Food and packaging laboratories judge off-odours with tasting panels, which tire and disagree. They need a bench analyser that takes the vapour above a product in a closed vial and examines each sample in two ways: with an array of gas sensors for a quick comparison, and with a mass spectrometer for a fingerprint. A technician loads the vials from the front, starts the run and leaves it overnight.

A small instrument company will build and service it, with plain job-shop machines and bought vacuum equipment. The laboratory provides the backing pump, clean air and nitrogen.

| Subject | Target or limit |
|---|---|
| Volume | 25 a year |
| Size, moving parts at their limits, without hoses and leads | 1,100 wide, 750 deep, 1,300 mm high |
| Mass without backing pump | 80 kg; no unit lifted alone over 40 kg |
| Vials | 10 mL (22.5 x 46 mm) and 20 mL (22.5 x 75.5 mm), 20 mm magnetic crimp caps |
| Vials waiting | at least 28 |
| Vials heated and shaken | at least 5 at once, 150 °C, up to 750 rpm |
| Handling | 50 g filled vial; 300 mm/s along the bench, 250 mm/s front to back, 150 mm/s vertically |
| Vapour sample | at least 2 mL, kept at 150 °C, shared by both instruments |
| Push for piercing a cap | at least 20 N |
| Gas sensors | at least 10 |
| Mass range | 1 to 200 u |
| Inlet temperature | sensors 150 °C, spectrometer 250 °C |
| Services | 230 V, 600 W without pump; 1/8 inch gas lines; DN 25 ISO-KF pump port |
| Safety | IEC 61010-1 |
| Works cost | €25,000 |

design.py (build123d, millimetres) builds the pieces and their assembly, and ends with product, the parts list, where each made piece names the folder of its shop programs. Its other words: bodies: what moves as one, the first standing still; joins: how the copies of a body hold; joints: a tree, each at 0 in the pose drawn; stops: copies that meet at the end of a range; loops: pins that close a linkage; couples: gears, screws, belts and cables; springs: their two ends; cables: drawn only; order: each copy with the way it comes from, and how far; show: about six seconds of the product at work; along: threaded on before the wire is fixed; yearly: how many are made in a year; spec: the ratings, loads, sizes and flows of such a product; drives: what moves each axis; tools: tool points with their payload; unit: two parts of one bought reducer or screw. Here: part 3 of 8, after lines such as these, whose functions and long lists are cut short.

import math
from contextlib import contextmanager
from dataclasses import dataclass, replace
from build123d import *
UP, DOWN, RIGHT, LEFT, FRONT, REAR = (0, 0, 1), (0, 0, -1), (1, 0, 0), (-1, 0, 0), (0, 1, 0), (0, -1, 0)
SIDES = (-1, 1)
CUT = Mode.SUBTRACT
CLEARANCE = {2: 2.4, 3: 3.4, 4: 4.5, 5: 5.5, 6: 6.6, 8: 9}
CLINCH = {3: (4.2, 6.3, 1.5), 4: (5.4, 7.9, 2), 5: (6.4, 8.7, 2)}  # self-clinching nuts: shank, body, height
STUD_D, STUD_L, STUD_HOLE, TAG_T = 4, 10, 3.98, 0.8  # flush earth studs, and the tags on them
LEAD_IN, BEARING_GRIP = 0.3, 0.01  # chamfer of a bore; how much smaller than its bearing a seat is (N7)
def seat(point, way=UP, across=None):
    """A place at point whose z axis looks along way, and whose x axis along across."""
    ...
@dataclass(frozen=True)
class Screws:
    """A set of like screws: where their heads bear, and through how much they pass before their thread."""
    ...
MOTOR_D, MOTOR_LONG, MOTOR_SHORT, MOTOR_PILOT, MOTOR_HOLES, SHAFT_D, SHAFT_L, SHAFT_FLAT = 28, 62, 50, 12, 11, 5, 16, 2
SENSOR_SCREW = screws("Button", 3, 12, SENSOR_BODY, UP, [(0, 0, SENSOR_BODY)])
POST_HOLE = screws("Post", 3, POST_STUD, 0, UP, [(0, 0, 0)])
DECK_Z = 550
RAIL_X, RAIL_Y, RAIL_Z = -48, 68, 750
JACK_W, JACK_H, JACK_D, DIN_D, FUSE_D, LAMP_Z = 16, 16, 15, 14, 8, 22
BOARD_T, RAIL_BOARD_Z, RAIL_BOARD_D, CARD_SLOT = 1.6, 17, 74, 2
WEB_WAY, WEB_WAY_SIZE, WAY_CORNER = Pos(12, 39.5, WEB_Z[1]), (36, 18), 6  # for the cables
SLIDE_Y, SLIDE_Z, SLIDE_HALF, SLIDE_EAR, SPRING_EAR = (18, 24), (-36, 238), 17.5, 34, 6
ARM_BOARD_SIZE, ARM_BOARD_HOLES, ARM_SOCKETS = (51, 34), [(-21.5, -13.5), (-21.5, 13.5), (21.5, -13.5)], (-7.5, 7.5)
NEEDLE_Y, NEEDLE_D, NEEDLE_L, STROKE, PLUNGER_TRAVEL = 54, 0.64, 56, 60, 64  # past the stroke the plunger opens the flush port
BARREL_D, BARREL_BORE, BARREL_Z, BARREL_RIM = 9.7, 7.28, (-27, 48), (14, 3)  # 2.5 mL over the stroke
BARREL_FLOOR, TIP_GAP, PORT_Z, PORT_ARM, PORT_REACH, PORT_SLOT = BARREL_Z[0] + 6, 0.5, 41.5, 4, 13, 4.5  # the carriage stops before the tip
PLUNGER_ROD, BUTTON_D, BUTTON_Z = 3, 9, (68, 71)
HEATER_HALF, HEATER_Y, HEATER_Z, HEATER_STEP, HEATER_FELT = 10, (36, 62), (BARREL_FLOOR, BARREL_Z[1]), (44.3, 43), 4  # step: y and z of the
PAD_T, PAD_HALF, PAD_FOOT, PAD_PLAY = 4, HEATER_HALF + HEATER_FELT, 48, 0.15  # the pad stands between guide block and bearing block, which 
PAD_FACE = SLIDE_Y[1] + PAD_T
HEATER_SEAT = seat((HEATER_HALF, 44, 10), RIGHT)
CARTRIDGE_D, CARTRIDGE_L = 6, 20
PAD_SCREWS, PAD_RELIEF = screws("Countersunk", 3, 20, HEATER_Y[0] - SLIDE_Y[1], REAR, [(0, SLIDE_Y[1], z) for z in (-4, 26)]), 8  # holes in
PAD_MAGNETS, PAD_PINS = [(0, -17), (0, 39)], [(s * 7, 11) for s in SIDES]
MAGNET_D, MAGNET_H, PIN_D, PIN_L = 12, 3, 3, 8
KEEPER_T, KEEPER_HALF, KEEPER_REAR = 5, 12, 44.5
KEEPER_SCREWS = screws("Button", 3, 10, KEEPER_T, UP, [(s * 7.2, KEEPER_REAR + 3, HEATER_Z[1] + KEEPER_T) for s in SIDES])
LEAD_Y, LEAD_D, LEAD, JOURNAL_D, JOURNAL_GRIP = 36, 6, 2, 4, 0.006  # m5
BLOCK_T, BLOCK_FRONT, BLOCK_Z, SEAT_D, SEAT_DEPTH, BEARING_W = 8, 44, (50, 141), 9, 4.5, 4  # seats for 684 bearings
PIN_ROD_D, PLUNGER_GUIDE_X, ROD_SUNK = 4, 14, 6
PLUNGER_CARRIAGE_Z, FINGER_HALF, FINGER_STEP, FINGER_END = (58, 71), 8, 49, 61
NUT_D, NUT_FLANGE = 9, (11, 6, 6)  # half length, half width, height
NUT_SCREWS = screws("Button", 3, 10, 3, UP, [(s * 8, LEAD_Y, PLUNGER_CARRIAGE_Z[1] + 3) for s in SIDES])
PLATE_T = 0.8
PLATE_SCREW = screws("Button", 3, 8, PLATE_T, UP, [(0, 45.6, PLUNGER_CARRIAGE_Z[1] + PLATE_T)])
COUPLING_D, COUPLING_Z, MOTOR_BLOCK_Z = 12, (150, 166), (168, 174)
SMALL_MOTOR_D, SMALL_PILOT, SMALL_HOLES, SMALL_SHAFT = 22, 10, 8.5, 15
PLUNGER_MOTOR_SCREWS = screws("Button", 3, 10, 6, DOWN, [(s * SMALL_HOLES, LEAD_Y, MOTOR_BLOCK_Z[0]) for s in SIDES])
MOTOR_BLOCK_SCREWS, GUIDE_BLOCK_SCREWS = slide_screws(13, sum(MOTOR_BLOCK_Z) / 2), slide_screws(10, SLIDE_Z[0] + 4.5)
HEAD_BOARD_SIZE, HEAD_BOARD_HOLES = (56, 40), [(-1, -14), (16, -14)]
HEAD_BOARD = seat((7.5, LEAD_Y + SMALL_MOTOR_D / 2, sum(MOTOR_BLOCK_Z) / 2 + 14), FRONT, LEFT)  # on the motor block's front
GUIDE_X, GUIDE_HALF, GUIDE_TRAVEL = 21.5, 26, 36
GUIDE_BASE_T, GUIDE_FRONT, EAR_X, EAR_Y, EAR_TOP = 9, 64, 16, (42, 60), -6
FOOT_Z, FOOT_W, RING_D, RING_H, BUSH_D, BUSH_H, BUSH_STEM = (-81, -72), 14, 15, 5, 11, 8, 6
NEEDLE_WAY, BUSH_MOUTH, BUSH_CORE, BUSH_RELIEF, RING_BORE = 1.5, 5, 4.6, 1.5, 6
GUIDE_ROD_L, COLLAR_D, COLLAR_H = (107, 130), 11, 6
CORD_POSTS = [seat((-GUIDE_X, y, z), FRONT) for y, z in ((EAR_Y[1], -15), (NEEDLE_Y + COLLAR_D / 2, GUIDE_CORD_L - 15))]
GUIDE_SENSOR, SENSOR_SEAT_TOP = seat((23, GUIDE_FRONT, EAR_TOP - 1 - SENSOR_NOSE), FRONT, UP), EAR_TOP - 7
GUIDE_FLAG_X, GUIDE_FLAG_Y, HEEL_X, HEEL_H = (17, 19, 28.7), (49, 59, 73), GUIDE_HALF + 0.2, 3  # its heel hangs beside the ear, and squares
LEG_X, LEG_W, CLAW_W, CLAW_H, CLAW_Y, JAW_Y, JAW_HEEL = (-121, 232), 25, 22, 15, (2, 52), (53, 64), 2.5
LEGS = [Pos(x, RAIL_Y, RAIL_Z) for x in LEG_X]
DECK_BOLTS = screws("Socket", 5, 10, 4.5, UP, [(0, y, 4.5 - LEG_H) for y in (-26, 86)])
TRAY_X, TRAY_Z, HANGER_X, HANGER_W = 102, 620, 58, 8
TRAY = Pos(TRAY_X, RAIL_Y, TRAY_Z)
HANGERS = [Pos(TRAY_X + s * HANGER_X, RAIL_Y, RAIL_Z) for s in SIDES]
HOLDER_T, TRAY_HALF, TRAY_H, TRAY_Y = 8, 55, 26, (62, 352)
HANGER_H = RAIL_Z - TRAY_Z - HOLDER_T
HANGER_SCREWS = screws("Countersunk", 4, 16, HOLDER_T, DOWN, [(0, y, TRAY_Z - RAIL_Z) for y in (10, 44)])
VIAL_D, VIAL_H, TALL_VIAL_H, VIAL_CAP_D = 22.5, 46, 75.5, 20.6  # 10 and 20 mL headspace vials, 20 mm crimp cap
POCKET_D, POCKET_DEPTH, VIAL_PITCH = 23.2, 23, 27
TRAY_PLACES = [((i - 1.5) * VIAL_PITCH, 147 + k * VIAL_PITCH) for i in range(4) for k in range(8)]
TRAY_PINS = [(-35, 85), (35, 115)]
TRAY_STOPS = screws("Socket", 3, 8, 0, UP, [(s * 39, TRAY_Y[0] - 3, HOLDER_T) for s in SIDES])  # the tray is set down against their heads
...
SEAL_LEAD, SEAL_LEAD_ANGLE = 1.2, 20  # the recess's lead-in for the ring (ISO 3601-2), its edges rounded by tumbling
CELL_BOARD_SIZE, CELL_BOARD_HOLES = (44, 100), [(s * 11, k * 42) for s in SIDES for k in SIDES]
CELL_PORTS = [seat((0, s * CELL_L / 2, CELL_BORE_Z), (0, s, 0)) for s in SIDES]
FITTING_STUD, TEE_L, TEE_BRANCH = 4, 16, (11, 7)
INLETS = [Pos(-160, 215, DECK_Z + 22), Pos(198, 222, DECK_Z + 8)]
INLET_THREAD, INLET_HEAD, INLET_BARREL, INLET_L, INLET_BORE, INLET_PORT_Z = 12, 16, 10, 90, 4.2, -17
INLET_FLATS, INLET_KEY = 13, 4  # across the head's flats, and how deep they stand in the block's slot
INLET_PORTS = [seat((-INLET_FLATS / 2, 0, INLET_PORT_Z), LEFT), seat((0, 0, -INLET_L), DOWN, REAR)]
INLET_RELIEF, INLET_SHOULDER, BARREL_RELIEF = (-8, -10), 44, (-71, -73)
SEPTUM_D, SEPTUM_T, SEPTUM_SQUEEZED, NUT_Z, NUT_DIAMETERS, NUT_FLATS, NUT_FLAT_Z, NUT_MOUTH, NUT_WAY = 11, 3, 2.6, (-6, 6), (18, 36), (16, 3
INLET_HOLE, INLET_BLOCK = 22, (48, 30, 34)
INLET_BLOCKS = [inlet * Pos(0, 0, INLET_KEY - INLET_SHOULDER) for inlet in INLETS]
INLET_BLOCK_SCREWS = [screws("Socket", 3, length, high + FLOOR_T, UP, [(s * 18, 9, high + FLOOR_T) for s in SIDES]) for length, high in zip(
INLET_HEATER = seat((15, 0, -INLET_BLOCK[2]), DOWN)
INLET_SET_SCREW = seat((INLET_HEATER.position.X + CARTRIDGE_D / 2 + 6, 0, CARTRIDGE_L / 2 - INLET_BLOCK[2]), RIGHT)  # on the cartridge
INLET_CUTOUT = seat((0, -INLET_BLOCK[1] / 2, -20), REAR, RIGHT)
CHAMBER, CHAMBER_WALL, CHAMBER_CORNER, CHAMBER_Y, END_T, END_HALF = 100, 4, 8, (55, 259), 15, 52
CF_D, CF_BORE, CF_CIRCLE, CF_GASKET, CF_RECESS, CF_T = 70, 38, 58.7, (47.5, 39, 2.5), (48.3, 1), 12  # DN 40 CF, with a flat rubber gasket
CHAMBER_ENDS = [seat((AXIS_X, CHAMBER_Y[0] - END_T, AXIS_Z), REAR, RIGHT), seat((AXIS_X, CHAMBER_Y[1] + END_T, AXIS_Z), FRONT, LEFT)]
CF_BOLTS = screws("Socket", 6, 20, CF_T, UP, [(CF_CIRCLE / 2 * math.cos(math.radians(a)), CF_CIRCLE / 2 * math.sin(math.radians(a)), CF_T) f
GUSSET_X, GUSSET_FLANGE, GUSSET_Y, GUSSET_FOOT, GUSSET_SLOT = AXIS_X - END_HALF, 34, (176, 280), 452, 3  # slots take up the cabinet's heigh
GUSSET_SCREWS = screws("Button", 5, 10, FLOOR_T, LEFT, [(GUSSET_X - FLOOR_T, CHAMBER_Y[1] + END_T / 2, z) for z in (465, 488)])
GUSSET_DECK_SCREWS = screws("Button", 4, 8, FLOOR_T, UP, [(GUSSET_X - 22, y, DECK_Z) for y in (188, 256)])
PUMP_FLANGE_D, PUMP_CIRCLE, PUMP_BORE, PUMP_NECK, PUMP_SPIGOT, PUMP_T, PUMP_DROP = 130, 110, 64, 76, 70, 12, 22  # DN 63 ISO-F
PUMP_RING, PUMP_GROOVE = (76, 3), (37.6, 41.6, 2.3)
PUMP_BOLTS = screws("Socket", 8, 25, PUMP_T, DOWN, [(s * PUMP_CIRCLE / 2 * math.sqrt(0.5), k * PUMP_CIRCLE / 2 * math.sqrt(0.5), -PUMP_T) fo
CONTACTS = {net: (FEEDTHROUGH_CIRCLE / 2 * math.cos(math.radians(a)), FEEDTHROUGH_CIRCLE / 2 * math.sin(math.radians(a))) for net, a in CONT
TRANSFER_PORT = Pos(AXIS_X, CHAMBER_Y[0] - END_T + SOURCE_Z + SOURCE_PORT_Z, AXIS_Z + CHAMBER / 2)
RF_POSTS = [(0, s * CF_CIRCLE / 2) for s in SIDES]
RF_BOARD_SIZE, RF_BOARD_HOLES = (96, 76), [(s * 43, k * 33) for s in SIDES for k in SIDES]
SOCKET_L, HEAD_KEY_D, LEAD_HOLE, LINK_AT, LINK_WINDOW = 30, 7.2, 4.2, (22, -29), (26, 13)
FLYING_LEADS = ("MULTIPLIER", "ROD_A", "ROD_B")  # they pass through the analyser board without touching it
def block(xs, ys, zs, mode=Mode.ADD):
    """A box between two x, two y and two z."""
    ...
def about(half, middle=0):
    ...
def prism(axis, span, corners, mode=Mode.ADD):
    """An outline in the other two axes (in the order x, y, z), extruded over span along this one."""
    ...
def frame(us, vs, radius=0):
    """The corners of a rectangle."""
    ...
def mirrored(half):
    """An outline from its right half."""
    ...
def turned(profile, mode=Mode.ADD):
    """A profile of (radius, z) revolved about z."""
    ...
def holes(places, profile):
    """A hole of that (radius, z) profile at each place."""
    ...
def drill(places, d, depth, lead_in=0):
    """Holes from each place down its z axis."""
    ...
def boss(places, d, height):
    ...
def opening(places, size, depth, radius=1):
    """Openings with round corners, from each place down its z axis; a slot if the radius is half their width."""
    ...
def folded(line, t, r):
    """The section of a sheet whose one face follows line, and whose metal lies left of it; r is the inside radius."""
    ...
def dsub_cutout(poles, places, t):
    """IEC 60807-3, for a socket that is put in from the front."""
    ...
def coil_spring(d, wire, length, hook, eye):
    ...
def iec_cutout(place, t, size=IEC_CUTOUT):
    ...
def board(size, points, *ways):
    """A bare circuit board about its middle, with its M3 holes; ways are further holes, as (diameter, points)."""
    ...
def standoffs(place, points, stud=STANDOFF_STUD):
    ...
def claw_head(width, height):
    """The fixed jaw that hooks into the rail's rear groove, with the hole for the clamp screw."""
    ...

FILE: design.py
def make_plunger_motor_block():
    front = LEAD_Y + SMALL_MOTOR_D / 2
    with BuildPart() as part:
        prism("z", MOTOR_BLOCK_Z, [(-SLIDE_HALF, SLIDE_Y[1]), (SLIDE_HALF, SLIDE_Y[1]), (SLIDE_HALF, front, 6), (-SLIDE_HALF, front, 6)])
        drill([Pos(0, LEAD_Y, MOTOR_BLOCK_Z[1])], SMALL_PILOT + 0.1, MOTOR_BLOCK_Z[1] - MOTOR_BLOCK_Z[0], LEAD_IN)
        PLUNGER_MOTOR_SCREWS.clear()
        MOTOR_BLOCK_SCREWS.tap()
        standoffs(HEAD_BOARD, HEAD_BOARD_HOLES).tap()
    return part.part


def make_plunger_carriage():
    (low, high), back, front = PLUNGER_CARRIAGE_Z, SLIDE_Y[1] + 2, LEAD_Y + 7
    with BuildPart() as carriage:
        prism("z", (low, high), mirrored([(SLIDE_HALF, back, 1), (SLIDE_HALF, front, 1), (FINGER_HALF, front, 3.5), (FINGER_HALF, FINGER_END, 2)]))
        block(about(FINGER_HALF), (FINGER_STEP, FINGER_END), (BUTTON_Z[0], high), CUT)  # the plunger's button lies on this step
        opening([seat((0, FINGER_END, high), UP, FRONT)], (2 * (FINGER_END - NEEDLE_Y) + 3.4, 3.4), high - low, 1.7)
        drill([Pos(0, LEAD_Y, high)], NUT_D + 0.2, high - low, LEAD_IN)
        drill([Pos(s * PLUNGER_GUIDE_X, LEAD_Y, high) for s in SIDES], PIN_ROD_D + 0.1, high - low, LEAD_IN)
        NUT_SCREWS.tap(high - low)
        PLATE_SCREW.tap(high - low)
    return carriage.part


def make_plunger_plate():
    with BuildPart() as plate:
        prism("z", (BUTTON_Z[1], BUTTON_Z[1] + PLATE_T), frame(about(FINGER_HALF - 1), (LEAD_Y + NUT_FLANGE[1] + 0.3, FINGER_END - 1), 1.5))
        PLATE_SCREW.clear()
    return plate.part


def make_syringe_heater():
    with BuildPart() as heater:
        prism("z", HEATER_Z, frame(about(HEATER_HALF), HEATER_Y, 2))
        block(about(HEATER_HALF), (HEATER_Y[0], HEATER_STEP[0]), (HEATER_STEP[1], HEATER_Z[1]), CUT)
        drill([Pos(0, NEEDLE_Y, HEATER_Z[1])], BARREL_D + 0.2, HEATER_Z[1] - HEATER_Z[0], LEAD_IN)
        opening([seat((0, HEATER_Y[1], HEATER_Z[1]), FRONT, UP)], (2 * (HEATER_Z[1] - PORT_Z) + PORT_SLOT, PORT_SLOT), HEATER_Y[1] - NEEDLE_Y, PORT_SLOT / 2)  # for the flush port
        drill([HEATER_SEAT], CARTRIDGE_D + 0.1, 2 * HEATER_HALF, LEAD_IN)
        drill([seat((0, HEATER_Y[0], HEATER_SEAT.position.Z), REAR)], 3, HEATER_SEAT.position.Y - HEATER_Y[0])  # M3, for the cartridge's set screw
        PAD_SCREWS.tap()
        KEEPER_SCREWS.tap()
    return heater.part


def make_barrel_keeper():
    low, front, (rim, t) = HEATER_Z[1], HEATER_Y[1], BARREL_RIM
    with BuildPart() as keeper:
        prism("z", (low, low + KEEPER_T), frame(about(KEEPER_HALF), (KEEPER_REAR, front), 1))
        for d, depth in ((rim + 0.4, t + 0.2), (PLUNGER_ROD + 0.6, KEEPER_T)):  # it slides over the barrel's rim and round the plunger
            opening([seat((0, front, low), DOWN, FRONT)], (2 * (front - NEEDLE_Y) + d, d), depth, d / 2)
        KEEPER_SCREWS.clear()
    return keeper.part


def make_heater_pad():
    low, high, (foot, head) = SLIDE_Z[0] + GUIDE_BASE_T + PAD_PLAY, BLOCK_Z[0] - PAD_PLAY, (HEATER_Z[0] - 0.05, HEATER_STEP[1] + 0.05)
    with BuildPart() as pad:
        prism("x", about(PAD_HALF), [(SLIDE_Y[1], low), (PAD_FOOT, low), (PAD_FOOT, foot), (PAD_FACE, foot), (PAD_FACE, head), (BLOCK_FRONT, head), (BLOCK_FRONT, high), (SLIDE_Y[1], high)])
        PAD_SCREWS.clear()
        drill([seat((x, SLIDE_Y[1], z), REAR) for x, z in PAD_MAGNETS], MAGNET_D + 0.1, MAGNET_H)
        drill([seat((x, SLIDE_Y[1], z), REAR) for x, z in PAD_PINS], PIN_D + 0.1, PAD_T, LEAD_IN)
    return pad.part


def make_guide_block():
    low, base, mouth = SLIDE_Z[0], SLIDE_Z[0] + GUIDE_BASE_T, BUSH_D / 2 + 0.5
    with BuildPart() as part:
        prism("z", (low, base), mirrored([(SLIDE_HALF, SLIDE_Y[1]), (SLIDE_HALF, EAR_Y[0], 4.5), (GUIDE_HALF, EAR_Y[0]), (GUIDE_HALF, GUIDE_FRONT)]))
        opening([seat((0, GUIDE_FRONT, base), UP, FRONT)], (2 * (GUIDE_FRONT - NEEDLE_Y + mouth), 2 * mouth), GUIDE_BASE_T, mouth)  # the syringe comes in from the front
        for s in SIDES:
            block((s * EAR_X, s * GUIDE_HALF), EAR_Y, (base, EAR_TOP))
        block((EAR_X, GUIDE_HALF), (EAR_Y[1], GUIDE_FRONT), (base, SENSOR_SEAT_TOP))  # the sensor's seat
        drill([Pos(s * GUIDE_X, NEEDLE_Y, EAR_TOP) for s in SIDES], PIN_ROD_D + 0.1, EAR_TOP - low, LEAD_IN)
        GUIDE_BLOCK_SCREWS.tap()
        POST_HOLE.at(CORD_POSTS[0]).tap(EAR_Y[1] - NEEDLE_Y)
        SENSOR_SCREW.at(GUIDE_SENSOR).tap()
    return part.part


def make_guide_flag():
    (left, nose, right), (rear, middle_y, front), top = GUIDE_FLAG_X, GUIDE_FLAG_Y, EAR_TOP + COLLAR_H
    with BuildPart() as flag:
        prism("z", (EAR_TOP, top), [(left, rear, 1), (right, rear), (right, front, 1), (nose, front, 1), (left, middle_y)])
        block((HEEL_X, right), (rear, middle_y), (EAR_TOP - HEEL_H, EAR_TOP))
        drill([seat((GUIDE_X, NEEDLE_Y, EAR_TOP), DOWN)], PIN_ROD_D + 0.05, COLLAR_H, LEAD_IN)
        drill([seat((right, NEEDLE_Y, top - COLLAR_H / 2), RIGHT)], 3, right - GUIDE_X)  # M3, for the thumb screw
    return flag.part


def make_guide_foot():
    t = FOOT_Z[1] - FOOT_Z[0]
    with BuildPart() as foot:
        prism("z", FOOT_Z, frame(about(GUIDE_HALF), about(FOOT_W / 2, NEEDLE_Y), 4))
        drill([Pos(s * GUIDE_X, NEEDLE_Y, FOOT_Z[1]) for s in SIDES], PIN_ROD_D - 0.03, t, LEAD_IN)
        drill([Pos(0, NEEDLE_Y, FOOT_Z[1])], BUSH_STEM, t)  # M6
    return foot.part


def make_needle_bush():
    end, r, core = FOOT_Z[0] - FOOT_Z[1], BUSH_STEM / 2, BUSH_CORE / 2
    nose = end - RING_H + 0.5
    with BuildPart() as bush:
        turned([(NEEDLE_WAY / 2, nose), (core - 0.3, nose), (core, nose + 0.3), (core, end), (r, end + r - core), (r, -BUSH_RELIEF), (core, -BUSH_RELIEF), (core, 0),
                (BUSH_D / 2, 0), (BUSH_D / 2, BUSH_H - 1), (BUSH_D / 2 - 1, BUSH_H), (BUSH_MOUTH / 2, BUSH_H), (NEEDLE_WAY / 2, BUSH_H - (BUSH_MOUTH - NEEDLE_WAY) / 2)])
    return bush.part


# ================================================================ tray
def make_tray_hanger():
    with BuildPart() as hanger:
        block(about(HANGER_W / 2), CLAW_Y, (-HANGER_H, -CLAW_H))
        claw_head(CLAW_W, CLAW_H)
        HANGER_SCREWS.tap()
    return hanger.part


def make_tray_holder():
    with BuildPart() as holder:
        prism("z", (0, HOLDER_T), frame(about(HANGER_X + HANGER_W / 2), (CLAW_Y[0], TRAY_Y[1] + 2), 2))
        opening([Pos(0, y, HOLDER_T) for y in (185, 290)], (76, 85), HOLDER_T, 10)
        HANGER_SCREWS.at(*[TRAY.inverse() * h for h in HANGERS]).clear()
        drill([Pos(x, y, HOLDER_T) for x, y in TRAY_PINS], PIN_D - 0.02, HOLDER_T)
        TRAY_STOPS.tap(HOLDER_T)
    return holder.part


def tray_grooves():
    return [(about(TRAY_HALF), (TRAY_Y[0] + TRAY_GROOVE[0], TRAY_Y[0]), about(TRAY_GROOVE[1] / 2, z)) for z in TRAY_GROOVE_Z]


def make_tray():
    top = HOLDER_T + TRAY_H
    with BuildPart() as tray:
        prism("z", (HOLDER_T, top), frame(about(TRAY_HALF), TRAY_Y, 2))
        drill([Pos(x, y, top) for x, y in TRAY_PLACES], POCKET_D, POCKET_DEPTH, 0.5)
        opening([Pos(0, TRAY_Y[0] + 36, top)], (50, 44), TRAY_H, 10)  # a hand hold
        drill([seat((x, y, HOLDER_T), DOWN) for x, y in TRAY_PINS], PIN_D + 0.1, 6, LEAD_IN)
        for spans in tray_grooves():
            block(*spans, CUT)
    return tray.part


# ================================================================ shaker oven
def oven_side(side):
    prism("x", sorted((side * OVEN_IN, side * OVEN_HALF)), [(0, 4), (OVEN_L, 4), (OVEN_L, OVEN_H), (OVEN_UPRIGHT, OVEN_H), (OVEN_UPRIGHT, OVEN_RISE - 0.3), (0, OVEN_RISE - 0.3)])
    OVEN_CLAW_SCREWS.clear()
    SHAKER_DECK_SCREWS.clear()
    OVEN_BASE_SCREWS.tap(OVEN_WALL)
    for blind in (OVEN_REAR_SCREWS, UPRIGHT_SCREWS, OVEN_FRONT_SCREWS, OVEN_TOP_SCREWS, LID_GUIDE_SCREWS.at(*LID_GUIDES)):
        blind.tap()


def make_left_oven_side():
    with BuildPart() as side:
        oven_side(-1)
    return side.part


def make_right_oven_side():
    with BuildPart() as side:
        oven_side(1)
    return side.part


def oven_vents(z, t):
    """Air comes in by the base, passes the shaker plate's tail and leaves under the lid."""
    opening([seat((x, 80, z), UP, FRONT) for x in OVEN_VENT_X], OVEN_VENT, t, OVEN_VENT[1] / 2)


def round_pockets(y, corner):
    """An outline that runs round the six pockets."""
    return frame(about(OVEN_PITCH[0] + corner), about(OVEN_PITCH[1] / 2 + corner, y), corner)


def make_oven_base():
    half, fold = OVEN_HALF + OVEN_SHEET, 2 * OVEN_SHEET
    with BuildPart() as base:
        prism("y", (1, OVEN_L - 0.3), folded([(-half, OVEN_BAND), (-half, 0), (half, 0), (half, OVEN_BAND)], OVEN_SHEET, OVEN_SHEET))
        prism("x", about(half - fold - 1.5), folded([(-fold, OVEN_BAND), (-fold, 0), (10, 0)], OVEN_SHEET, OVEN_SHEET))
        OVEN_BASE_SCREWS.clear()
        oven_vents(OVEN_SHEET, OVEN_SHEET)
    return base.part


def make_oven_back():
    with BuildPart() as back:
        prism("y", (-OVEN_SHEET, 0), frame(about(OVEN_HALF), (OVEN_BAND + 0.3, OVEN_H + OVEN_TOP_T), 1))
        OVEN_REAR_SCREWS.clear()
        dsub_cutout(15, [OVEN_SOCKET], OVEN_SHEET)
    return back.part


def make_oven_front():
    with BuildPart() as front:
        prism("y", (OVEN_L, OVEN_L + OVEN_FRONT_T), frame(about(OVEN_FRONT_HALF), OVEN_FRONT_Z, 4))
        OVEN_FRONT_SCREWS.clear()
    return front.part


def make_oven_top():
    top = OVEN_H + OVEN_TOP_T
    with BuildPart() as plate:
        prism("z", (OVEN_H, top), mirrored([(OVEN_IN - 0.3, 0.3), (OVEN_IN - 0.3, OVEN_UPRIGHT + 0.5), (OVEN_HALF, OVEN_UPRIGHT + 0.5), (OVEN_HALF, OVEN_L - 0.3)]))
        prism("z", (OVEN_H, top), round_pockets(ORBIT_Y, MOUTH_CORNER), CUT)
        oven_vents(top, OVEN_TOP_T)
        OVEN_TOP_SCREWS.clear()
        LID_GUIDE_SCREWS.at(*LID_GUIDES).clear()
        for tapped in (RUNNER_SCREWS.at(*[Pos(s * RUNNER_X, 0, 0) for s in SIDES]), OVEN_COLLAR_SCREWS, LID_STOPS, POST_HOLE.at(LID_POSTS[1])):
            tapped.tap(OVEN_TOP_T)
    return plate.part


def make_oven_collar():
    zs = (LID_Z - RUNNER_H, LID_Z)
    with BuildPart() as collar:
        prism("z", zs, frame(about(LID_HALF), OVEN_COLLAR_Y, 2))
        prism("z", zs, round_pockets(ORBIT_Y, MOUTH_CORNER), CUT)
        OVEN_COLLAR_SCREWS.clear()
    return collar.part


def make_lid_runner():
    with BuildPart() as runner:
        block(about(RUNNER_W / 2), RUNNER_Y, (LID_Z - RUNNER_H, LID_Z))
        RUNNER_SCREWS.clear()
        drill([Pos(0, LID_STOPS.seats[0].position.Y, LID_Z)], SHOULDER_D + 0.5, RUNNER_H)
    return runner.part


def make_lid_guide():
    side, lip, under, foot = LID_HALF + LID_PLAY[0], LID_HALF - LID_LIP, LID_Z + LID_T + LID_PLAY[1], LID_Z - RUNNER_H
    with BuildPart() as guide:
        prism("y", about((LID_GUIDE_Y[1] - LID_GUIDE_Y[0]) / 2), [(side, foot), (OVEN_HALF, foot), (OVEN_HALF, LID_GUIDE_TOP), (lip, LID_GUIDE_TOP), (lip, under), (side, under)])
        LID_GUIDE_SCREWS.clear()
    return guide.part


def make_oven_lid():
    with BuildPart() as lid:
        prism("z", (LID_Z, LID_Z + LID_T), frame(about(LID_HALF), LID_Y, 2))
        opening([seat(s.position + (0, LID_TRAVEL / 2, RUNNER_H + LID_T), UP, FRONT) for s in LID_STOPS.seats], (LID_TRAVEL + SHOULDER_D, LID_SLOT), LID_T, LID_SLOT / 2)
        opening([seat((0, ORBIT_Y, LID_Z), DOWN, RIGHT)], LINER, LINER_T, OVEN_CORNER)
        PUSHER_SCREW.at(*PUSHERS).clear()
        POST_HOLE.at(LID_POSTS[0]).tap(LID_T)
    return lid.part


def make_lid_pusher():
    with BuildPart() as pusher:
        prism("z", (0, PUSHER[2]), frame(about(PUSHER[0] / 2), about(PUSHER[1] / 2), 1))
        PUSHER_SCREW.tap()
    return pusher.part


def make_lid_spring():
    return coil_spring(LID_SPRING_D, LID_SPRING_WIRE, LID_SPRING_L, LID_HOOK, 5)

def make_shaker_deck():
    (rear, front), (foot, under, top), (tongue, end), face = SHAKER_DECK_Y, SHAKER_DECK_Z, SHAKER_TONGUE, SHAKER_DRIVE.position.Z
    with BuildPart() as deck:
        prism("z", (under, top), mirrored([(tongue, end, 3), (tongue, rear, 9), (OVEN_IN, rear), (OVEN_IN, front)]))
        for s in SIDES:
            block((s * SHAKER_RIB, s * OVEN_IN), SHAKER_DECK_Y, (foot, under))
        opening([seat((0, ORBIT_Y, under), DOWN, RIGHT)], (STEPPER + 3, STEPPER + 3), face - under, 5.5)
        drill([seat((0, ORBIT_Y, face), DOWN)], STEPPER_PILOT + 0.1, top - face, LEAD_IN)
        STEPPER_SCREWS.at(SHAKER_DRIVE).clear()
        drill([Pos(x, y, top) for x, y in BUFFERS], BUFFER_POCKET, top - SHAKER_Z + BUFFER_H)
        BUFFER_STUDS.tap(SHAKER_Z - BUFFER_H - foot)
        TORQUE_STUD.tap(top - under)
        SENSOR_SCREW.at(SHAKER_SENSOR).tap(top - under)
        SHAKER_DECK_SCREWS.tap()
    return deck.part


def make_eccentric():
    shoulder = CRANK_Z - SHAKER_DRIVE.position.Z
    with BuildPart() as eccentric:
        boss([Pos(THROW, 0, ECCENTRIC_Z)], ECCENTRIC_HUB, shoulder - 0.5 - ECCENTRIC_Z)
        boss([Pos(THROW, 0, shoulder - 0.5)], CRANK_D + 1, 0.5)
        boss([Pos(THROW, 0, shoulder)], CRANK_D - CRANK_PLAY, CRANK_W)
        drill([seat((0, 0, ECCENTRIC_Z), DOWN)], SHAFT_D + 0.02, shoulder + CRANK_W - ECCENTRIC_Z, LEAD_IN)
        drill([seat((THROW + ECCENTRIC_HUB / 2, 0, ECCENTRIC_SCREW.position.Z), RIGHT)], 3, THROW + ECCENTRIC_HUB / 2)  # M3
    return eccentric.part


def make_shaker_plate():
    half, (rear, front), top = SHAKER_HALF[0], about(SHAKER_HALF[1], SHAKER_Y), SHAKER_Z + SHAKER_T
    with BuildPart() as plate:
        prism("z", (SHAKER_Z, top), mirrored([(TAIL_HALF, TAIL_END, 4), (TAIL_HALF, rear, 5.5), (half, rear, 4), (half, front, 4)]))
        drill([seat((0, SHAKER_Y, SHAKER_Z), DOWN)], CRANK_BEARING - CRANK_GRIP, CRANK_Z + CRANK_W - SHAKER_Z, LEAD_IN)
        drill([seat((0, SHAKER_Y, SHAKER_Z), DOWN)], CRANK_BEARING - 3, SHAKER_T)
        opening([seat((0, TORQUE_PIN_Y + THROW, top), UP, FRONT)], (SHOULDER_D + 6, SHOULDER_D + 0.1), SHAKER_T, SHOULDER_D / 2 + 0.05)  # the torque pin's slot
        BUFFER_SCREWS.clear(sunk=SHAKER_T - BUFFER_SCREWS.grip)
        OVEN_BLOCK_SCREWS.tap(SHAKER_T)
    return plate.part


def make_oven_block():
    low, top = OVEN_BLOCK_Z
    with BuildPart() as part:
        prism("z", OVEN_BLOCK_Z, round_pockets(SHAKER_Y, OVEN_CORNER))
        drill([Pos(x, y, top) for x, y in OVEN_PLACES], POCKET_D, top - low - OVEN_FLOOR, 0.5)
        drill([OVEN_HEATER], CARTRIDGE_D + 0.1, CARTRIDGE_L + 0.1, LEAD_IN)
        OVEN_HEATER_SCREW.tap()
        Screws("Probe", PROBE_D, PROBE_L, 0, (OVEN_PROBE,)).tap()
        OVEN_BLOCK_SCREWS.clear()
        CUTOUT_SCREWS.at(OVEN_CUTOUT).tap()
    return part.part


def make_vial_spacer():
    high, r = TALL_VIAL_H - VIAL_H, VIAL_D / 2
    with BuildPart() as spacer:  # it lifts a 10 mL vial to the height of a 20 mL one
        turned([(1.65, 0), (r - 0.5, 0), (r, 0.5), (r, high - 0.5), (r - 0.5, high), (2, high), (2, high - SPACER_THREAD), (1.65, high - SPACER_THREAD)])  # M4, for a screw that draws it out
    return spacer.part


# ================================================================ keypad
def make_keypad_bar():
    length, hole = BAR_X[1] - BAR_X[0], KEYPAD_X - RAIL_X - BAR_X[0]
    with BuildPart() as bar:
        turned([(0, 0), (BAR_D / 2 - 0.55, 0), (BAR_D / 2 - 0.05, 0.5), (BAR_D / 2 - 0.05, BAR_PLUG - 1), (BAR_D / 2, BAR_PLUG), (BAR_D / 2, length - 0.5), (BAR_D / 2 - 0.5, length), (0, length)])
        block(about(BAR_D), (BAR_FLAT, BAR_D), (hole - BRACKET_HALF - 2, length), CUT)  # the flat that the bracket lies on
        drill([seat((0, BAR_D / 2, hole), FRONT)], CLEARANCE[4], BAR_D)
        drill([BAR_PLACE.inverse() * BAR_LOCK], 4.2, BAR_LOCK_DEPTH)  # the thumb screw's tip goes in here, and the bar can't turn
    return bar.part


def make_keypad_bracket():
    with BuildPart() as bracket:
        prism("y", (-BRACKET_T, 0), frame(about(BRACKET_HALF), BRACKET_Z, 1.5))
        drill([seat((0, 0, BAR_ON_BRACKET), FRONT)], 4, BRACKET_T)  # M4
        BRACKET_SCREWS.tap(BRACKET_T)
    return bracket.part


def keypad_outline(inset=0):
    return frame(about(KEYPAD_HALF - inset), about(KEYPAD_HIGH - inset), 4 - inset)


def make_keypad_back():
    (x, z), posts = KEYPAD_JACK, [KEYPAD_BOARD * Pos(u, v, 0) for u, v in KEYPAD_BOARD_HOLES]
    with BuildPart() as back:
        prism("y", (0, KEYPAD_SEAM), keypad_outline())
        fillet(back.faces().sort_by(Axis.Y)[0].edges(), 1.5)
        prism("y", (KEYPAD_WALL, KEYPAD_SEAM), keypad_outline(KEYPAD_WALL), CUT)
        block(about(KEYPAD_HALF - 1), (1, 5), (KEYPAD_GROOVE[0] - 2, KEYPAD_GROOVE[1] + 2))
        block(about(KEYPAD_HALF - 3), (0, 3), KEYPAD_GROOVE, CUT)  # the groove across the back
        block(about(22), (0, 0.5), (-86, -72), CUT)  # recess for the label
        block(about(JACK_W / 2 + 2, x), (1, JACK_D + 2), about(JACK_H / 2 + 2, z))
        block(about(JACK_W / 2 + 0.3, x), (0, JACK_D), about(JACK_H / 2 + 0.3, z), CUT)  # pocket for the cord's jack
        drill([seat((x, JACK_D + 2, z), FRONT)], 8, 2)
        boss([seat((u, 1, v), FRONT) for u, v in CASE_BOSSES], 10, KEYPAD_SEAM - 1)
        boss([seat((p.position.X, 1, p.position.Z), FRONT) for p in posts], 8, KEYPAD_BOARD_Y - 1)
        drill([seat((u, KEYPAD_SEAM, v), FRONT) for u, v in CASE_BOSSES] + posts, INSERT_D, INSERT_L + 2)
        block(about(KEYPAD_HALF - 3), (0, 0.5), KEYPAD_BAND, CUT)  # the sunk band, and the notch at its end
        block((KEYPAD_HALF - 8, KEYPAD_HALF - 4), (0, 1.5), (middle(KEYPAD_BAND), KEYPAD_BAND[1]), CUT)
        BRACKET_SCREWS.clear()
    return back.part


def make_keypad_front():
    inner, posts = KEYPAD_D - KEYPAD_WALL, [DISPLAY_AT * s * Pos(0, 0, -BOARD_T) for s in DISPLAY_SCREWS.seats]
    with BuildPart() as front:
        prism("y", (KEYPAD_SEAM, KEYPAD_D), keypad_outline())
        fillet(front.faces().sort_by(Axis.Y)[-1].edges(), 1.5)
        prism("y", (KEYPAD_SEAM, inner), keypad_outline(KEYPAD_WALL), CUT)
        boss([seat((u, KEYPAD_SEAM, v), FRONT) for u, v in CASE_BOSSES], 10, inner - KEYPAD_SEAM + 1)
        boss([p * Rot(180, 0, 0) for p in posts], 7.5, inner - DISPLAY_Y + 1)
        drill(posts, INSERT_D, INSERT_L + 2)
        CASE_SCREWS.clear(sunk=KEYPAD_D - KEYPAD_SEAM - CASE_SCREWS.grip)
        opening([DISPLAY_AT * Pos(0, 0, KEYPAD_D - DISPLAY_Y)], DISPLAY_VIEW, KEYPAD_WALL)
        opening([KEYS_AT], (16, 3), KEYPAD_WALL)  # for the key foil's tail
        drill([KNOB_AT], 7.4, KEYPAD_WALL)
    return front.part


def make_keypad_board():
    return board(KEYPAD_BOARD_SIZE, KEYPAD_BOARD_HOLES)


def make_arm_board():
    return board(ARM_BOARD_SIZE, ARM_BOARD_HOLES)


def make_head_board():
    return board(HEAD_BOARD_SIZE, HEAD_BOARD_HOLES)


# ================================================================ the sampler's supply
def make_supply_case():
    inner, port = SUPPLY_HALF - SUPPLY_WALL, 9
    with BuildPart() as case:
        span = (SUPPLY_PLATE, SUPPLY_L - SUPPLY_PLATE)
        prism("y", span, frame(about(SUPPLY_HALF), (0, SUPPLY_H), SUPPLY_CORNER))
        prism("y", span, mirrored([(SUPPLY_HALF - port, SUPPLY_WALL), (SUPPLY_HALF - port, port, 3), (inner, port), (inner, SUPPLY_H - port), (SUPPLY_HALF - port, SUPPLY_H - port, 3), (SUPPLY_HALF - port, SUPPLY_H - SUPPLY_WALL)]), CUT)
        opening([SUPPLY_SWITCH], SWITCH_CUTOUT, SUPPLY_WALL, 1.6)
        SUPPLY_REAR_SCREWS.tap()
        SUPPLY_FRONT_SCREWS.tap()
        psu_screws(150, SUPPLY_WALL).at(SUPPLY_UNIT).clear()
        drill(SUPPLY_EARTH[:1], STUD_HOLE, SUPPLY_WALL)
    return case.part


def make_supply_back():
    with BuildPart() as plate:
        prism("y", (0, SUPPLY_PLATE), frame(about(SUPPLY_HALF), (0, SUPPLY_H), SUPPLY_CORNER))
        SUPPLY_REAR_SCREWS.clear()
        drill(SUPPLY_SOCKETS, 12.2, SUPPLY_PLATE)
        drill([SUPPLY_LAMP], 4.3, SUPPLY_PLATE)
    return plate.part


def make_supply_front():
    with BuildPart() as plate:
        prism("y", (SUPPLY_L - SUPPLY_PLATE, SUPPLY_L), frame(about(SUPPLY_HALF), (0, SUPPLY_H), SUPPLY_CORNER))
        SUPPLY_FRONT_SCREWS.clear()
        iec_cutout(SUPPLY_INLET, SUPPLY_PLATE)
        drill(SUPPLY_EARTH[1:], STUD_HOLE, SUPPLY_PLATE)
        opening([seat((8 * k, SUPPLY_L, 20), FRONT, UP) for k in range(-6, 7)], (20, 3), SUPPLY_PLATE, 1.5)
    return plate.part


# ================================================================ cabinets
def end_panel(span, y, inward):
    """A rear or front panel with its four flanges, and the holes for their nuts and its earth stud."""
    xs, zs, lip = (span[0] + SKIN_T, span[1] - SKIN_T), (FLOOR_Z, UNDER_DECK), y + inward * FLANGE
    plan, side = [(xs[0], lip), (xs[0], y), (xs[1], y), (xs[1], lip)], [(lip, zs[1]), (y, zs[1]), (y, zs[0]), (lip, zs[0])]
    prism("z", (zs[0] + FOLD + 0.5, zs[1] - FOLD - 0.5), folded(plan[::inward], SKIN_T, BEND_R))
    prism("x", (xs[0] + FOLD + 0.5, xs[1] - FOLD - 0.5), folded(side[::inward], SKIN_T, BEND_R))
    for fixing in flange_screws(span, y):
        fixing.clinch(SKIN_T)
    drill([EARTH_STUDS[span]["rear" if inward > 0 else "front"]], STUD_HOLE, SKIN_T)


def pan(span, z, up):
    """A floor or deck: a sheet with its long edges folded."""
    xs, fold = (span[0] + SKIN_T, span[1] - SKIN_T), BEND_R + FLOOR_T
    line = [(xs[0], z + up * (FLANGE + 2)), (xs[0], z), (xs[1], z), (xs[1], z + up * (FLANGE + 2))]
    prism("y", (FLANGE + 3, CABINET_D - FLANGE - 3), folded(line[::up], FLOOR_T, BEND_R))
    block((xs[0] + fold, xs[1] - fold), (FOLD, CABINET_D - FOLD), (z, z + up * FLOOR_T))


def floor(span, stands, psu, watts, under):
    pan(span, FEET_H, 1)
    floor_screws(span).clear()
    feet(span).clinch(FLOOR_T)
    drill([EARTH_STUDS[span]["floor"]], STUD_HOLE, FLOOR_T)
    STAND_FOOT_SCREWS.at(*stands).clear()
    psu_screws(watts, FLOOR_T).at(psu).clear()
    UNDER_SCREWS.at(*under).clear()


def deck(span, slots, k):
    pan(span, DECK_Z, -1)
    opening([seat((slots[0] + i * SLOT_PITCH, middle(SLOT_Y), DECK_Z), UP, FRONT) for i in range(slots[1])], (SLOT_Y[1] - SLOT_Y[0], SLOT_W), FLOOR_T, SLOT_W / 2)
    drill([EARTH_STUDS[span]["deck"]], STUD_HOLE, FLOOR_T)
    drill([Pos(INLETS[k].position.X, INLETS[k].position.Y, DECK_Z)], INLET_HOLE, FLOOR_T)
    INLET_BLOCK_SCREWS[k].at(INLET_BLOCKS[k]).clear()
    for fixing in (DECK_BOLTS.at(LEGS[k]), *side_screws(span, DECK_HOLES)):
        fixing.clinch(FLOOR_T)


def make_sensor_floor():
    with BuildPart() as part:
        floor(SENSOR_SPAN, SENSOR_STANDS, SENSOR_PSU, 108, [FLOW_CONTROLLERS[0], AIR_FILTER, EARTH_BARS[0]])
    return part.part


def make_spectrometer_floor():
    with BuildPart() as part:
        floor(SPECTRO_SPAN, SPECTRO_STANDS, SPECTRO_PSU, 350, [FLOW_CONTROLLERS[1], EARTH_BARS[1]])
        RELAY_SCREWS.at(RELAY).clinch(FLOOR_T)
        standoffs(SPECTRO_BOARD, BIG_BOARD_HOLES).clinch(FLOOR_T)
    return part.part


def make_sensor_deck():
    with BuildPart() as part:
        deck(SENSOR_SPAN, SENSOR_SLOTS, 0)
    return part.part


def make_spectrometer_deck():
    with BuildPart() as part:
        deck(SPECTRO_SPAN, SPECTRO_SLOTS, 1)
        GUSSET_DECK_SCREWS.clear()
    return part.part


def fan_cutout(size, place, fixing, t):
    drill([place], FAN[size][1], t)
    fixing.at(place).clear()


def make_sensor_rear():
    with BuildPart() as panel:
        end_panel(SENSOR_SPAN, 0, 1)
        drill([on_rear(*VENT_AT) * spot for spot in GridLocations(VENT_PITCH, VENT_PITCH, *VENT_GRID).local_locations], VENT_D, SKIN_T)
        drill([on_rear(SOCKETS_X, z) for z in SENSOR_LAMPS] + [on_rear(*p) for p in SENSOR_PORTS], PORT_D, SKIN_T)
        for poles, z in SENSOR_DSUBS:
            dsub_cutout(poles, [on_rear(SOCKETS_X, z, UP)], SKIN_T)
        fan_cutout(80, on_rear(*FAN_AT), FAN_SCREWS, SKIN_T)
        iec_cutout(on_rear(*MAINS_AT), SKIN_T, MAINS_CUTOUT)
    return panel.part


def make_spectrometer_rear():
    with BuildPart() as panel:
        end_panel(SPECTRO_SPAN, 0, 1)
        opening([on_rear(AXIS_X, AXIS_Z)], HEAD_WINDOW, SKIN_T, WAY_CORNER)
        drill([on_rear(*HOSE_AT)], GROMMET_HOLE, SKIN_T)
        drill([on_rear(SPECTRO_SOCKETS_X, SPECTRO_LAMP)] + [on_rear(*p) for p in UNIONS], PORT_D, SKIN_T)
        for poles, z in SPECTRO_DSUBS:
            dsub_cutout(poles, [on_rear(SPECTRO_SOCKETS_X, z, UP)], SKIN_T)
        iec_cutout(on_rear(*OUTLET_AT), SKIN_T, OUTLET_CUTOUT)
        iec_cutout(on_rear(*INLET_AT), SKIN_T)
        opening([on_rear(*RIBBON_AT)], (10, 54), SKIN_T)
        RIBBON_SCREWS.clinch(SKIN_T)
        DUCT_SCREWS.clinch(SKIN_T)
    return panel.part


def front_panel(span):
    end_panel(span, CABINET_D, -1)
    front_screws(span).clinch(SKIN_T)
    opening([seat((middle(span) + 12 * k, CABINET_D, 60), FRONT, UP) for k in range(-5, 6)], (40, 5), SKIN_T, 2.5)  # air inlet


def make_sensor_front():
    with BuildPart() as panel:
        front_panel(SENSOR_SPAN)
    return panel.part


def make_spectrometer_front():
    with BuildPart() as panel:
        front_panel(SPECTRO_SPAN)
        opening([BREAKER], SWITCH_CUTOUT, SKIN_T, 1.6)
    return panel.part


def make_cabinet_side():
    with BuildPart() as side:
        prism("x", (0, SKIN_T), frame((1, CABINET_D - 1), (FEET_H, DECK_Z), 2))
        drill([seat((0, y, z), LEFT) for y, z in SIDE_HOLES + DECK_HOLES], CLEARANCE[3] + 0.4, SKIN_T)
        drill([seat((0, EARTH_Y, EARTH_Z), LEFT)], STUD_HOLE, SKIN_T)
        drill([seat((0, y, z), LEFT) for y, z in TIE_HOLES], CLINCH[5][0], SKIN_T)
    return side.part


def bulge(size, rises, inset=0):
    """The raised field of a formed cover, or with an inset the room under it: bowed along x, with drafted sides and a round edge."""
    half = size[0] / 2 + 5
    with BuildPart(mode=Mode.PRIVATE) as field:
        with BuildSketch():
            RectangleRounded(size[0] - 2 * inset, size[1] - 2 * inset, 16 - inset)
        extrude(amount=max(rises) + 5, taper=COVER_DRAFT)
        with BuildSketch(Plane.XZ):
            with BuildLine():
                ThreePointArc(*[(x, z - inset) for x, z in zip((-half, 0, half), rises)])
                Polyline((half, rises[2] - inset), (half, -1), (-half, -1), (-half, rises[0] - inset))
            make_face()
        extrude(amount=size[1], both=True, mode=Mode.INTERSECT)
        fillet(field.faces().sort_by(Axis.Z)[-1].edges(), 5 - inset)
    return field.part


def formed_cover(brim, field, rises):
    block(about(brim[0] / 2), about(brim[1] / 2), (0, COVER_WALL))
    add(bulge(field, rises))
    fillet([e for e in edges().filter_by_position(Axis.Z, COVER_WALL, COVER_WALL) if abs(e.center().X) < brim[0] / 2 - 1 and abs(e.center().Y) < brim[1] / 2 - 1], 1)
    add(bulge(field, rises, COVER_WALL), mode=CUT)


def side_cover_shape():
    high = DECK_Z - FEET_H - 2
    return (high, CABINET_D - 6), (high - 8, CABINET_D - 2 * CHEEK_Y), CHEEK_RISE


def front_cover_shape(span):
    high, wide = FRONT_COVER_Z[1] - FRONT_COVER_Z[0], span[1] - span[0] - 12
    return (high, wide), (high - 10, wide - 30), FRONT_RISE


SIDE_COVER = seat((SENSOR_SPAN[0], CABINET_D / 2, (DECK_Z + FEET_H) / 2), LEFT, UP)
FRONT_COVERS = [seat((middle(span), CABINET_D, middle(FRONT_COVER_Z)), FRONT, UP) for span in (SENSOR_SPAN, SPECTRO_SPAN)]


def make_side_cover():
    with BuildPart() as cover:
        formed_cover(*side_cover_shape())
        replace(side_screws(SENSOR_SPAN, SIDE_HOLES, COVER_WALL)[0], grip=COVER_WALL).at(SIDE_COVER.inverse()).clear()
    return cover.part


def make_sensor_cover():
    with BuildPart() as cover:
        formed_cover(*front_cover_shape(SENSOR_SPAN))
        front_screws(SENSOR_SPAN).at(FRONT_COVERS[0].inverse()).clear()
    return cover.part


def make_spectrometer_cover():
    with BuildPart() as cover:
        formed_cover(*front_cover_shape(SPECTRO_SPAN))
        front_screws(SPECTRO_SPAN).at(FRONT_COVERS[1].inverse()).clear()
    return cover.part


def make_duct_hood():
    with BuildPart() as hood:
        prism("x", about(DUCT_HALF, AXIS_X), folded([(-DUCT_GAP, DUCT_LINE[0][1]), *DUCT_LINE, (0, DUCT_Z[1])], DUCT_T, BEND_R))  # the lip at its foot keeps fingers out
        fan_cutout(120, DUCT_FAN, GUARD_SCREWS, DUCT_T)
    return hood.part


def duct_cheek(side):
    inner, outer, fold = AXIS_X + side * (DUCT_HALF - DUCT_T), AXIS_X + side * DUCT_HALF, BEND_R + DUCT_T
    (toe, knee, brow, top), edge = DUCT_LINE, outer + side * DUCT_FLANGE
    prism("x", sorted((inner, outer)), [(-fold, toe[1]), (*toe, BEND_R), (*knee, BEND_R), (*brow, BEND_R), (-fold, top[1])])
    prism("z", (toe[1], top[1] - 2), folded([(edge, 0), (inner, 0), (inner, -fold - 1)][::side], DUCT_T, BEND_R))
    block((inner + side * fold, edge), (-DUCT_T, 0), DUCT_Z)
    DUCT_SCREWS.clear()


def make_left_duct_cheek():
    with BuildPart() as cheek:
        duct_cheek(-1)
    return cheek.part


def make_right_duct_cheek():
    with BuildPart() as cheek:
        duct_cheek(1)
    return cheek.part


# ================================================================ inside the cabinets
def make_stand():
    high, gap = STAND_TOP - FLOOR_Z, BEND_R + FLOOR_T + 0.5
    with BuildPart() as stand:
        prism("x", about(STAND_HALF - gap), folded([(STAND_FOOT, high), (0, high), (0, 0), (STAND_FOOT, 0)], FLOOR_T, BEND_R))
        prism("z", (gap, high - gap), folded([(-STAND_HALF, FLANGE), (-STAND_HALF, 0), (STAND_HALF, 0), (STAND_HALF, FLANGE)], FLOOR_T, BEND_R))
        opening([on_rear(0, z) for z in (100, 265)], (90, 135), FLOOR_T, 12)  # for air and cables
        STAND_FOOT_SCREWS.clinch(FLOOR_T)
        STAND_TOP_SCREWS.clear()
    return stand.part


def make_chamber_gusset():
    (rear, front), web = GUSSET_Y, (GUSSET_X - FLOOR_T, GUSSET_X)
    with BuildPart() as gusset:
        prism("y", GUSSET_Y, folded([(GUSSET_X, GUSSET_FOOT), (GUSSET_X, UNDER_DECK), (GUSSET_X - GUSSET_FLANGE, UNDER_DECK)], FLOOR_T, BEND_R))
        prism("x", web, [(rear, GUSSET_FOOT), (front - 2 * END_T, GUSSET_FOOT), (rear, UNDER_DECK - FLANGE)], CUT)
        opening([seat(s.position, LEFT, UP) for s in GUSSET_SCREWS.seats], (CLEARANCE[5] + GUSSET_SLOT, CLEARANCE[5]), FLOOR_T, CLEARANCE[5] / 2)
        GUSSET_DECK_SCREWS.clinch(FLOOR_T)
    return gusset.part


def make_sensor_shelf():
    left, right = about(SHELF_HALF, middle(SENSOR_SPAN))
    with BuildPart() as shelf:
        prism("y", SHELF_Y, folded([(left, STAND_TOP + FLANGE), (left, STAND_TOP), (right, STAND_TOP), (right, STAND_TOP + FLANGE)], FLOOR_T, BEND_R))
        STAND_TOP_SCREWS.at(*SENSOR_STANDS).clinch(FLOOR_T)
        CELL_SCREWS.at(*CELLS).clear()
        standoffs(ARRAY_BOARD, BIG_BOARD_HOLES).clinch(FLOOR_T)
        opening([SHELF_WAY], SHELF_WAY_SIZE, FLOOR_T, WAY_CORNER)
    return shelf.part


def make_sensor_chamber():
    with BuildPart() as chamber:
        prism("z", (0, CELL_H), frame(about(CELL_HALF), about(CELL_L / 2), 1))
        r, (seal, depth) = SENSOR_D / 2 + 0.25, SENSOR_SEAL
        lead_in = [(seal / 2, -SEAL_LEAD), (seal / 2 + SEAL_LEAD * math.tan(math.radians(SEAL_LEAD_ANGLE)), 0)]
        holes([Pos(0, y, CELL_H) for y in SENSOR_Y], [(0, CELL_BORE_Z - 3 - CELL_H), (r, CELL_BORE_Z - 3 - CELL_H), (r, -depth), (seal / 2, -depth), *lead_in, (0, 0)])
        drill(CELL_PORTS[:1], INLET_BORE, CELL_L)
        drill(CELL_PORTS, 5, FITTING_STUD + 2)  # M5
        CELL_SCREWS.tap()
        standoffs(Pos(0, 0, CELL_H), CELL_BOARD_HOLES).tap()
    return chamber.part


def make_sensor_board():
    return board(CELL_BOARD_SIZE, CELL_BOARD_HOLES)


def make_array_board():
    return board(ARRAY_BOARD_SIZE, BIG_BOARD_HOLES)


def make_spectrometer_board():
    return board(SPECTRO_BOARD_SIZE, BIG_BOARD_HOLES)


def make_analyser_board():
    return board(RF_BOARD_SIZE, RF_BOARD_HOLES, (HEAD_KEY_D, RF_POSTS), (LEAD_HOLE, [CONTACTS[net] for net in FLYING_LEADS]))


def make_rf_board():
    return board(RF_BOARD_SIZE, RF_BOARD_HOLES, (HEAD_KEY_D, RF_POSTS))


def make_inlet_body():
    top, head, barrel, flat, (neck, collar), (upper, lower) = INLET_THREAD / 2, INLET_HEAD / 2, INLET_BARREL / 2, INLET_FLATS / 2, INLET_RELIEF, BARREL_RELIEF
    with BuildPart() as body:
        turned([(INLET_BORE / 2, 0), (top - 0.7, 0), (top, -0.7), (top, neck), (top - 0.8, neck), (top - 0.8, collar), (head, collar), (head, -INLET_SHOULDER), (barrel, -INLET_SHOULDER),
                (barrel, upper), (barrel - 0.8, upper), (barrel - 0.8, lower), (barrel, lower), (barrel, 0.7 - INLET_L), (barrel - 0.7, -INLET_L), (INLET_BORE / 2, -INLET_L)])  # M10 x 1 below the relief
        block((-head, -flat), about(head), (-INLET_SHOULDER, collar), CUT)  # the carrier gas fitting seals on this flat, 9.3 wide
        block((flat, head), about(head), (-INLET_SHOULDER, 2 * INLET_KEY - INLET_SHOULDER), CUT)
        Screws("Fitting", 5, head, 0, INLET_PORTS[:1]).tap()  # across the bore
        drill(INLET_PORTS[1:], 5, FITTING_STUD + 2)  # M5
    return body.part

def septum_nut(d, hub, flats):
    """Tapped M12 x 1 below the septum, with a cone that leads the needle in, and two flats for a spanner."""
    (low, high), r = NUT_Z, INLET_THREAD / 2
    skirt = [(hub / 2, low), (hub / 2, low + 3), (d / 2, low + 3)] if hub else [(d / 2, low)]
    turned([(r, low), *skirt, (d / 2, high - 0.5), (d / 2 - 0.5, high), (NUT_MOUTH / 2, high), (NUT_WAY / 2, high - (NUT_MOUTH - NUT_WAY) / 2),
            (NUT_WAY / 2, SEPTUM_SQUEEZED), (SEPTUM_D / 2, SEPTUM_SQUEEZED), (SEPTUM_D / 2, 0.5), (r, 0.5)])
    for s in SIDES:
        block(about(d / 2), (s * flats / 2, s * d / 2), (NUT_FLAT_Z, high), CUT)


def make_septum_nut():
    with BuildPart() as nut:
        septum_nut(NUT_DIAMETERS[0], 0, NUT_FLATS[0])
    return nut.part


def make_cooled_septum_nut():
    with BuildPart() as nut:
        septum_nut(NUT_DIAMETERS[1], NUT_DIAMETERS[0], NUT_FLATS[1])
    return nut.part


def make_inlet_block():
    long, wide, high = INLET_BLOCK
    with BuildPart() as part:
        prism("z", (-high, 0), frame(about(long / 2), about(wide / 2), 2))
        block(about(INLET_FLATS / 2 + 0.1), about(wide / 2), (-INLET_KEY, 0), CUT)  # the body's shoulder stands in this slot, and can't turn
        drill([Pos(0, 0, -INLET_KEY)], INLET_BARREL + 0.1, high - INLET_KEY, LEAD_IN)
        drill([INLET_HEATER], CARTRIDGE_D + 0.1, CARTRIDGE_L + 2, LEAD_IN)
        drill([seat((long / 2, 0, INLET_SET_SCREW.position.Z), RIGHT)], 3, long / 2 - INLET_HEATER.position.X)  # M3
        INLET_BLOCK_SCREWS[1].tap()
        CUTOUT_SCREWS.at(INLET_CUTOUT).tap()
    return part.part


def make_chamber_tube():
    half, long = CHAMBER / 2, (CHAMBER_Y[1] - CHAMBER_Y[0]) / 2
    with BuildPart() as tube:
        prism("y", about(long), frame(about(half), about(half), CHAMBER_CORNER))
        prism("y", about(long), frame(about(half - CHAMBER_WALL), about(half - CHAMBER_WALL), CHAMBER_CORNER - CHAMBER_WALL), CUT)
        drill([seat((0, 0, -half), DOWN)], PUMP_SPIGOT + 0.2, CHAMBER_WALL)
        drill([Pos(0, TRANSFER_PORT.position.Y - middle(CHAMBER_Y), half)], 5, CHAMBER_WALL)  # M5
    return tube.part


def make_chamber_end():
    with BuildPart() as end:
        prism("z", (-END_T, 0), frame(about(END_HALF), about(END_HALF), CHAMBER_CORNER + 2))
        drill([Pos()], CF_BORE, END_T)
        drill([Pos()], *CF_RECESS)  # the gasket's seat, without a knife edge
        CF_BOLTS.tap()
        STAND_TOP_SCREWS.at(CHAMBER_ENDS[0].inverse() * SPECTRO_STANDS[0]).tap()
        GUSSET_SCREWS.at(CHAMBER_ENDS[1].inverse()).tap()
    return end.part


def make_pump_flange():
    inner, outer, deep = PUMP_GROOVE
    with BuildPart() as flange:
        turned([(PUMP_BORE / 2, 0), (PUMP_FLANGE_D / 2, 0), (PUMP_FLANGE_D / 2, PUMP_T), (PUMP_NECK / 2, PUMP_T), (PUMP_NECK / 2, PUMP_DROP), (PUMP_SPIGOT / 2, PUMP_DROP),
                (PUMP_SPIGOT / 2, PUMP_DROP + CHAMBER_WALL), (PUMP_BORE / 2, PUMP_DROP + CHAMBER_WALL)])
        turned(frame((inner, outer), (0, deep)), CUT)
        PUMP_BOLTS.tap(PUMP_T)
    return flange.part
